We need a split needle bearing for the big end of a two-stroke twin, sold as a spare to workshops that rebuild these engines. The crank is forged in one piece with its webs, so nothing closed can be slid onto the pin. The rod has a bolted cap. Fitters work on a bench with oily hands, and every roller has to stay where it belongs when they pick the parts up and turn them over.

The engine is fixed. The crank pin is 34 mm h5 with 1 mm fillets into the webs, and the webs stand 21.0 mm apart. The rod bore is 42 mm G6. Pin and bore are both ground and at least 60 HRC. Stroke is 80 mm and top speed 8,000 rpm. Peak radial load is about 15 kN and there's no thrust. Oil is only the mist in the crankcase, coming in through slots in the rod and past its sides, anywhere from -40 to 150 °C. I want a dynamic rating of at least 25 kN to ISO 281, a static rating at least twice the peak load, and at least 0.2 mm of side float between the webs. The crank is balanced for a bearing of 54 g, so please don't go over that.

Plan on 3,000 bearings a year. We're an ordinary engine-parts maker with CNC turning and milling, grinding, presses, bench finishing and a measuring room. Around us are the usual suppliers for castings, stampings, mouldings, forgings, cold-headed parts, wire, tube, heat treatment and plating.

---

**What the big end asks for**

The pin and bore leave 4 mm of radial room, and the webs leave 21.0 mm of width. Two loads matter. The 15 kN peak passes from rod to pin through the rollers. Separately, the whole bearing orbits on a 40 mm crank radius. At 8,000 rpm (838 rad/s) that is 0.04 × 838² = 28,000 m/s², so a 12.1 g half cage is thrown outward with about 340 N. The cage turns at only 34/76 = 0.447 of the crank's speed, so the direction of that force keeps changing for each half.

**No rings: the engine supplies the raceways**

Separate inner and outer rings would protect the rod and pin. With rings 1 mm thick, though, only 2 mm remains for the rollers. Even 36 of them in a cage would rate about 21 kN, short of the 25 kN asked, and the rings would put joints in the raceways. Pin and bore are already hard and ground, so the rollers run directly on them and are (42 − 34) / 2 = 4 mm in diameter, on a 38 mm pitch circle.

**A cage, and how many rollers**

Loose needles filling the gap would carry more. But each roller spins at 8,000 × 34/76 × 42/4 = 37,600 rpm relative to its neighbours' orbit, so adjacent surfaces would rub at nearly 16 m/s in oil mist. They would also drop out on the bench. A cage is needed.

I use two equal halves with nine rollers each. The rollers are 16.3 mm long, and 0.7 mm edge radii leave 14.9 mm effective:

- Static: 44 × (1 − 4/38) × 18 × 14.9 × 4 = 42.2 kN.
- Dynamic: 1.1 × 84.8 × 14.9^(7/9) × 18^(3/4) × 4^(29/27) = 29.5 kN.

Eight in each half would still rate about 27 kN, but would put an eighth more load on each roller. Ten at even spacing would leave only 0.9 mm of bar beside each split at the pitch circle. Nine at an even 20° would leave 1.2 mm there. I close the pitch to 19.3°, which gives 2.1 mm at the splits and still 2.2 mm between pockets.

**Letting the rod bore hold the halves together**

A cage guided by the pin would need its halves tied together, because whichever half lies outward on the crank is thrown off the pin. Guided by the bore, they need no clip or interlock. The plated outside is 41.9 h7, which is 0.11 to 0.15 mm under a G6 bore. That small clearance also limits how far each half can bend open and shut as it goes round. The inside is 35 mm in the steel, nearly 0.5 mm clear of the pin all round.

The split faces are flat and set back 0.015 mm, the thickness of the silver, so the plated halves butt into a full ring. Their outer edges have 0.5 mm chamfers so that no sharp edge meets the bore.

The plated width is 20.20 mm, because a longer cage with longer rollers would be too heavy. A square inner corner at the rim would foul the pin's fillet when the cage lies against a web. A bevel 1.5 mm wide and 1 mm deep clears it and lets oil in.

**Guiding each roller near its ends**

Pockets are 4.15 × 16.6 mm in the steel. After plating, a roller has about 0.12 mm of play across and 0.27 mm along. A channel inside the cage reaches a radius of 19.7 mm, past the 19 mm pitch radius. Each bar therefore touches its roller only from about 3.8 to 7.0 mm either side of mid-length, and these two widely spaced contacts resist skew. The channel also takes about 5 g out of the pair and holds oil. The pocket corners are relieved 0.2 mm into the bars, so the roller's rounded edge runs free.

**Keeping the rollers in on the bench**

A retaining band round the outside would lie between the rollers and the bore they run on. Instead, each pocket has four outer and four inner lugs. The outer pairs stand 3.96 mm apart in the steel and 3.93 mm plated. A roller pressed in from outside springs the bars apart and snaps past. The inner pairs, 3.83 mm apart when plated, stop it from falling through.

The outer lugs are centred 4.35 mm from the pocket's ends. For a given spring, the stress in a bar held at both ends goes with (1 − a/L) / (a² × (1/3 − a/2L)), where a is that distance and L the pocket's length. Lugs only 0.25 mm nearer the ends would raise it by 11%, past the steel's lowest yield.

The lugs sit close to the two skins. Along the pocket's own axis a roller can float about 0.6 mm inward and 0.9 mm outward before it touches them, so on the pitch circle it runs clear. A 12° lead-in starts the snap.

**Steel hardened before it is cut**

The half cage is 42CrMo4 tube, quenched and tempered to 36 to 40 HRC before machining. A case-hardened cage would resist wear better, but an open half moves in the quench. It would have to be hardened and ground as a closed ring, then split through the hard skin. I accept the softer steel and plate it with 15 µm of silver over a copper strike, as a running layer against the bore.

The ring is turned complete, with 45° channel sides that a grooving tool can follow. It is then clamped by an arc without pockets on a dividing head. Each pocket is milled square to the axis, with parallel flanks and corner radii of 0.8 mm, a little over the cutter's. A ball mill undercuts the outer lugs. The blank arc is cut away and the split faces are milled together. One ring gives one half, so no saw kerf comes out of it. Tumbling, plating and a bake against hydrogen follow.

At 54,000 a year, rollers suit cold heading from wire. They are 100Cr6, hardened through and ground all over. The flank is straight for 10 mm, then falls away 6 µm toward each end to keep load off the edges. Nothing in the bearing is a catalogue part; tube and wire are bought as stock.

**From loose rollers to a closed ring**

1. Pair two inspected halves and check that they turn freely in a 42 mm ring gauge.
2. Take 18 rollers from one 2 µm diameter band, so that they share the load. Weigh them with the two halves; if the set is over 54 g, go back for a lighter half.
3. Support each half from inside and press its rollers in radially from outside.
4. Check that every roller spins and none falls out, then wash, oil and pack the pair.
5. In the engine, lay one half in the rod and one in the cap, close them round the pin and tighten the bolts.

**Check against the brief**

- Fit on pin and in bore: met, with the clearances above. The rollers themselves have 0.009 to 0.040 mm of diametral clearance over the limits of pin, bore and rollers.
- Side float of 0.2 mm: met, 0.80 mm nominal and 0.76 mm with the widest cage.
- Dynamic rating of 25 kN: met, 29.5 kN.
- Static rating of twice the peak load: met, 42.2 / 15 = 2.8 times.
- Rollers stay in: met by size. The plated overlap is 0.044 mm at the loosest limit. The snap itself is to be tested; I estimate up to 920 MPa at the corners of the end pockets, against yield from about 1,000 MPa. If a bar stays bent, the outer lugs must move toward mid-length.
- 54 g: met at nominal sizes. The pair is 52.8 g in bare steel and about 53.7 g plated. Rollers, pockets and cage each 0.5 mm longer would add (226 mm² of rollers + 158 mm² of bars) × 0.5 mm × 0.00785 g/mm³ = 1.5 g and miss it at about 55.2 g. A wide cage with thick silver could use up the 0.3 g to spare, so every plated pair is weighed with its rollers.
- 8,000 rpm: to be tested. I estimate ±350 MPa of reversed bending in the rims, ±405 MPa at the worst limits, against a fatigue limit of about ±485 MPa. That margin rests on the tube's hardness, so each lot needs a certificate. The ends of each half also spring toward the pin, by an estimated 0.42 mm at worst in a gap of 0.485 mm.
- -40 to 150 °C on oil mist: to be tested. A cage 60 K hotter than the rod grows 0.03 mm, well inside its clearance.
- 3,000 a year: not shown yet. The processes suit it, though about half of each turned ring is scrap, but 6,000 half cages mean 54,000 milled pockets. The milling time per half has to be worked out against the machine hours free.

The main open risk is wear of the guide faces and outside once the silver has gone. Only an engine run will settle it.

design.py (build123d, millimetres) builds the pieces and their assembly, and ends with product, the parts list, where each made piece names the folder of its shop programs. Its other words: bodies: what moves as one, the first standing still; joints: a tree, each at 0 in the pose drawn; loose: taken away before the rest moves; order: each copy with the way it comes from, and how far; show: about six seconds of the product at work; part_of: the larger machine; yearly: how many are made in a year; spec: the ratings, loads, sizes and flows of such a product; turn: leaves its place by turning; tolerances: datums, sizes and fits that matter, by piece.

FILE: design.py
from math import radians, tan

from build123d import *


# Raceways: a 34 x 42 x 21 big end, crank pin h5 and rod bore G6
PIN_D = 34
BORE_D = 42
PITCH_R = (PIN_D + BORE_D) / 4

# Rollers, with flat ends
ROLLER_D = (BORE_D - PIN_D) / 2
ROLLER_L = 16.3
ROLLER_EDGE = 0.7
CROWN = 0.006  # the flank falls away by this toward each end
STRAIGHT_L = 10  # between the crowns
ROLLERS = 9  # in each half
PITCH = 19.3  # degrees; leaves a wider bar at each split
ANGLES = [PITCH * (i - ROLLERS // 2) for i in range(ROLLERS)]

# Ring, guided on its outside by the rod bore. All sizes are those of the steel, under the silver.
SILVER = 0.015
WIDTH = 20.2 - 2 * SILVER  # 0.8 less than the webs leave, to keep the pair under 54 g
OUTER_R = 20.95 - SILVER  # close in the bore, which limits how far a half can bend
INNER_R = 17.5
RIM_CHAMFER = 0.2
BEVEL_W = 1.5
BEVEL_H = 1
CHANNEL_R = 19.7
CHANNEL_W = 10.6
CHANNEL_ANGLE = 45
CHANNEL_FILLET = 2.5
CHANNEL_FLOOR = CHANNEL_W - 2 * (CHANNEL_R - INNER_R) / tan(radians(CHANNEL_ANGLE))
GROOVE_R = 1.2
INNER_GROOVE = 0.08  # deep
OUTER_GROOVE = 0.02  # deep

# Split faces
SPLIT_GAP = 2 * SILVER  # the plated halves butt to a full ring
SPLIT_CHAMFER = 0.5
TRIM_L = 0.8
TRIM_ANGLE = 30

# Pockets
POCKET_W = ROLLER_D + 0.15  # between the guide faces
POCKET_L = ROLLER_L + 0.3
GUIDE_Z = 5.1  # the guide faces run from here to the corners
CORNER_R = 0.8  # a little over the smallest cutter
RELIEF = 0.2  # of each corner into the bar, clear of the roller's edge
NOTCH_W = 4.5  # over the oil notches
NOTCH_L = 5.1  # at their full width

# Lugs: a roller snaps past the outer four and is stopped by the inner four; milled, not rolled up
# They lie at the two skins, so that a running roller clears them when its half is flung 0.1 outward or 0.4 inward.
LUG_SLOPE = 20
OUTER_LUG_Z = 3.95  # nearer the pocket's ends, the snap would overstress the bars
OUTER_LUG_L = 1.4
OUTER_LUG_GAP = ROLLER_D - 0.04
OUTER_LUG_FOOT = 19.8  # from the axis
OUTER_LUG_TIP = 20.3  # from the axis
LEAD_IN_R = 20.5  # from the axis
LEAD_IN_ANGLE = 12
INNER_LUG_Z = 6.05
INNER_LUG_L = 0.6
INNER_LUG_GAP = ROLLER_D - 0.14
INNER_LUG_TOP = 17.8  # from the axis

NEAR_AT = Vector(-4.7, -15.2)
NEAR_TURN = 3


def lug(z, length, gap):
    """The four corners of a lug on a pocket's flank."""
    foot = length / 2 + (POCKET_W - gap) / 2 / tan(radians(LUG_SLOPE))
    return [(POCKET_W / 2, z - foot), (gap / 2, z - length / 2), (gap / 2, z + length / 2), (POCKET_W / 2, z + foot)]


def pocket_outline(inner_lugs):
    """A pocket seen along its radius: oil notches, lugs, guide faces and relieved corners."""
    flank = [(NOTCH_W / 2, NOTCH_L / 2), *lug(OUTER_LUG_Z, OUTER_LUG_L, OUTER_LUG_GAP)[1:]]
    if inner_lugs:
        flank += lug(INNER_LUG_Z, INNER_LUG_L, INNER_LUG_GAP)
    with BuildSketch() as outline:
        Polygon((0, 0), (NOTCH_W / 2, 0), *flank, (POCKET_W / 2, POCKET_L / 2), (0, POCKET_L / 2), align=None)
        fillet([v for v in outline.vertices() if 0 < v.Y < POCKET_L / 2 and v.X > ROLLER_D / 2], CORNER_R)
        with Locations((POCKET_W / 2 + RELIEF - CORNER_R, POCKET_L / 2 - CORNER_R)):
            Rectangle(CORNER_R, CORNER_R, align=Align.MIN, mode=Mode.SUBTRACT)
            Circle(CORNER_R)
        mirror(about=Plane.XZ)
        mirror(about=Plane.YZ)
    return outline.sketch


def pocket_room():
    """The room of the pocket that lies on +X."""
    mouth = OUTER_LUG_GAP / 2 + (BORE_D / 2 - LEAD_IN_R) * tan(radians(LEAD_IN_ANGLE))
    with BuildPart() as room:
        with BuildSketch(Plane.YZ.offset(PIN_D / 2)):
            add(pocket_outline(inner_lugs=True))
        extrude(amount=ROLLER_D)
        # Clear above the inner lugs
        with BuildSketch(Plane.YZ.offset(INNER_LUG_TOP)):
            add(pocket_outline(inner_lugs=False))
        extrude(amount=BORE_D / 2 - INNER_LUG_TOP)
        # Clear below the outer lugs, and give them a lead-in
        with BuildSketch():
            Polygon((PIN_D / 2, 0), (BORE_D / 2, 0), (BORE_D / 2, mouth), (LEAD_IN_R, OUTER_LUG_GAP / 2),
                    (OUTER_LUG_TIP, OUTER_LUG_GAP / 2), (OUTER_LUG_FOOT, POCKET_W / 2), (PIN_D / 2, POCKET_W / 2), align=None)
            mirror(about=Plane.XZ)
        extrude(amount=GUIDE_Z, both=True)
    return room.part


def make_half_cage():
    top, joint = WIDTH / 2, SPLIT_GAP / 2
    with BuildPart() as cage:
        # Ring: bevelled rims, the channel, and a fine groove at each row of lugs
        with BuildSketch(Plane.XZ) as section:
            Polygon((CHANNEL_R, 0), (OUTER_R, 0), (OUTER_R, top - RIM_CHAMFER), (OUTER_R - RIM_CHAMFER, top),
                    (INNER_R + BEVEL_W, top), (INNER_R, top - BEVEL_H), (INNER_R, CHANNEL_W / 2),
                    (CHANNEL_R, CHANNEL_FLOOR / 2), align=None)
            fillet(section.vertices().sort_by_distance((CHANNEL_R, CHANNEL_FLOOR / 2))[0], CHANNEL_FILLET)
            with Locations((INNER_R + INNER_GROOVE - GROOVE_R, INNER_LUG_Z), (OUTER_R - OUTER_GROOVE + GROOVE_R, OUTER_LUG_Z)):
                Circle(GROOVE_R, mode=Mode.SUBTRACT)
            mirror(about=Plane.XZ)
        revolve(axis=Axis.Z)
        # Split faces, with their outer edges and corners trimmed
        split(bisect_by=Plane.YZ.offset(joint))
        with BuildSketch():
            Polygon((joint, OUTER_R - SPLIT_CHAMFER), (joint + SPLIT_CHAMFER, OUTER_R), (joint, OUTER_R), align=None)
            mirror(about=Plane.XZ)
        extrude(amount=top, both=True, mode=Mode.SUBTRACT)
        with BuildSketch(Plane.XZ):
            Polygon((joint, top - TRIM_L * tan(radians(TRIM_ANGLE))), (joint + TRIM_L, top), (joint, top), align=None)
            mirror(about=Plane.XZ)
        extrude(amount=OUTER_R, both=True, mode=Mode.SUBTRACT)
        # Pockets
        with PolarLocations(0, ROLLERS, ANGLES[0], PITCH * ROLLERS):
            add(pocket_room(), mode=Mode.SUBTRACT)
    return cage.part


def roller_flank():
    """From the roller's middle to one end face, as (r, z): straight, then crowned, then the rounded edge."""
    radius, end = ROLLER_D / 2, ROLLER_L / 2
    with BuildLine() as flank:
        straight = Line((radius, 0), (radius, STRAIGHT_L / 2))
        crown = TangentArc(straight @ 1, (radius - CROWN, end - ROLLER_EDGE), tangent=straight % 1)
        RadiusArc(crown @ 1, (radius - CROWN - ROLLER_EDGE, end), -ROLLER_EDGE)
    return flank.line


def make_roller():
    with BuildPart() as roller:
        with BuildSketch(Plane.XZ):
            with BuildLine():
                add(roller_flank())
                Polyline((ROLLER_D / 2 - CROWN - ROLLER_EDGE, ROLLER_L / 2), (0, ROLLER_L / 2), (0, 0), (ROLLER_D / 2, 0))
            make_face()
            mirror(about=Plane.XZ)
        revolve(axis=Axis.Z)
    return roller.part


FAR = Pos(Z=WIDTH / 2) * Rot(Z=90)
NEAR = Pos(NEAR_AT) * FAR * Rot(Z=180 - NEAR_TURN)
SEATS = dict(enumerate([half * Rot(Z=a) * Pos(X=PITCH_R) for half in (FAR, NEAR) for a in ANGLES], 1))

if __name__ == "__main__":
    half_cage, roller = make_half_cage(), make_roller()
    assembly = Compound(children=[
        FAR * half_cage,  # Half cage-1
        NEAR * half_cage,  # Half cage-2
        *[seat * roller for seat in SEATS.values()],  # Roller
    ])

product = {
    "name": "Split needle roller bearing",
    "yearly": 3000,
    "part_of": "two-stroke engine (big end of the connecting rod)",
    "pieces": {
        # Quenched and tempered as tube (36 to 40 HRC), not case-hardened as a ring and split by wire
        # The silver lies on a copper strike
        "Half cage": {"folder": "half_cage", "material": "alloy steel 42CrMo4", "finish": "silver"},
        "Roller": {"folder": "roller", "material": "bearing steel 100Cr6", "finish": "steel"}},
    # Rated 29.5 kN dynamic and 42 kN static between the engine's raceways, which aren't drawn, so no load is listed
    "spec": {"size": [None, None, WIDTH], "grams": 54, "use": "engine", "rpm": 8000, "celsius": [-40, 150]},
    "tolerances": {
        # Before plating. The bands of the middle pocket hold for all nine; the inner lugs clear at the general tolerance
        "Half cage": {"general": "ISO 2768-fH", "datums": [[PITCH_R + 1, 0, -WIDTH / 2], [OUTER_R, 0, WIDTH / 2 - 1]], "features": [
            {"at": [OUTER_R, 0, WIDTH / 2 - 1], "size": "h7", "ra": 0.4},  # plated: 41.9 h7
            {"at": [INNER_R, 0, WIDTH / 2 - 1.5], "size": "H9"},  # clear of the crank pin
            {"at": [PITCH_R + 1, 0, WIDTH / 2], "place": 0.04},  # width
            {"at": [SPLIT_GAP / 2, PITCH_R, INNER_LUG_Z], "place": 0.02},  # split faces
            *[feature for side in (1, -1) for feature in (
                {"at": [PITCH_R, 0, side * POCKET_L / 2], "place": 0.03},  # pocket ends
                {"at": [PITCH_R, side * POCKET_W / 2, GUIDE_Z + 1], "place": 0.015, "ra": 0.8},  # guide faces
                {"at": [OUTER_LUG_TIP + 0.1, side * OUTER_LUG_GAP / 2, OUTER_LUG_Z], "place": 0.012})]]},  # outer lugs
        # ISO 3096 grade G2: the rollers of one bearing are gauged into one band of 2 microns
        "Roller": {"datums": [[0, 0, -ROLLER_L / 2], [ROLLER_D / 2, 0, 0]], "features": [
            {"at": [ROLLER_D / 2, 0, 0], "size": [-0.002, 0], "ra": 0.1}, {"at": [0, 0, ROLLER_L / 2], "place": 0.03}]}},
    "bodies": {"far half": ["Half cage-1"], "near half": ["Half cage-2"],
               **{f"roller {n}": [f"Roller-{n}"] for n in SEATS}},
    "joints": [
        # Nothing joins the halves: the rod and its cap bring them together round the pin
        {"name": "close", "type": "turn-slide", "on": "far half", "moves": "near half", "loose": True,
         "at": list(NEAR.position), "axis": list(-NEAR_AT.normalized()), "about": [0, 0, 1],
         "range": {"slide": [0, NEAR_AT.length], "turn": [0, NEAR_TURN]}},
        # A roller has no pivots: the raceways locate and drive it, and without them it floats 0.6 in and 1 out
        *[{"name": f"roll {n}", "type": "hinge", "on": "far half" if n <= ROLLERS else "near half",
           "moves": f"roller {n}", "at": list(seat.position), "axis": [0, 0, 1]} for n, seat in SEATS.items()]],
    "order": [{"put": ["Half cage-1", "Half cage-2"]},
              *[{"put": [f"Roller-{n}"], "from": list(seat.x_axis.direction), "travel": 6} for n, seat in SEATS.items()]],
    "show": [{"move": {"close.slide": NEAR_AT.length, "close.turn": NEAR_TURN}, "seconds": 1.5},
             {"move": {f"roll {n}": 1080 for n in SEATS}, "seconds": 3, "steady": True},
             {"move": {"close.slide": 0, "close.turn": 0}, "seconds": 1.5}],
}
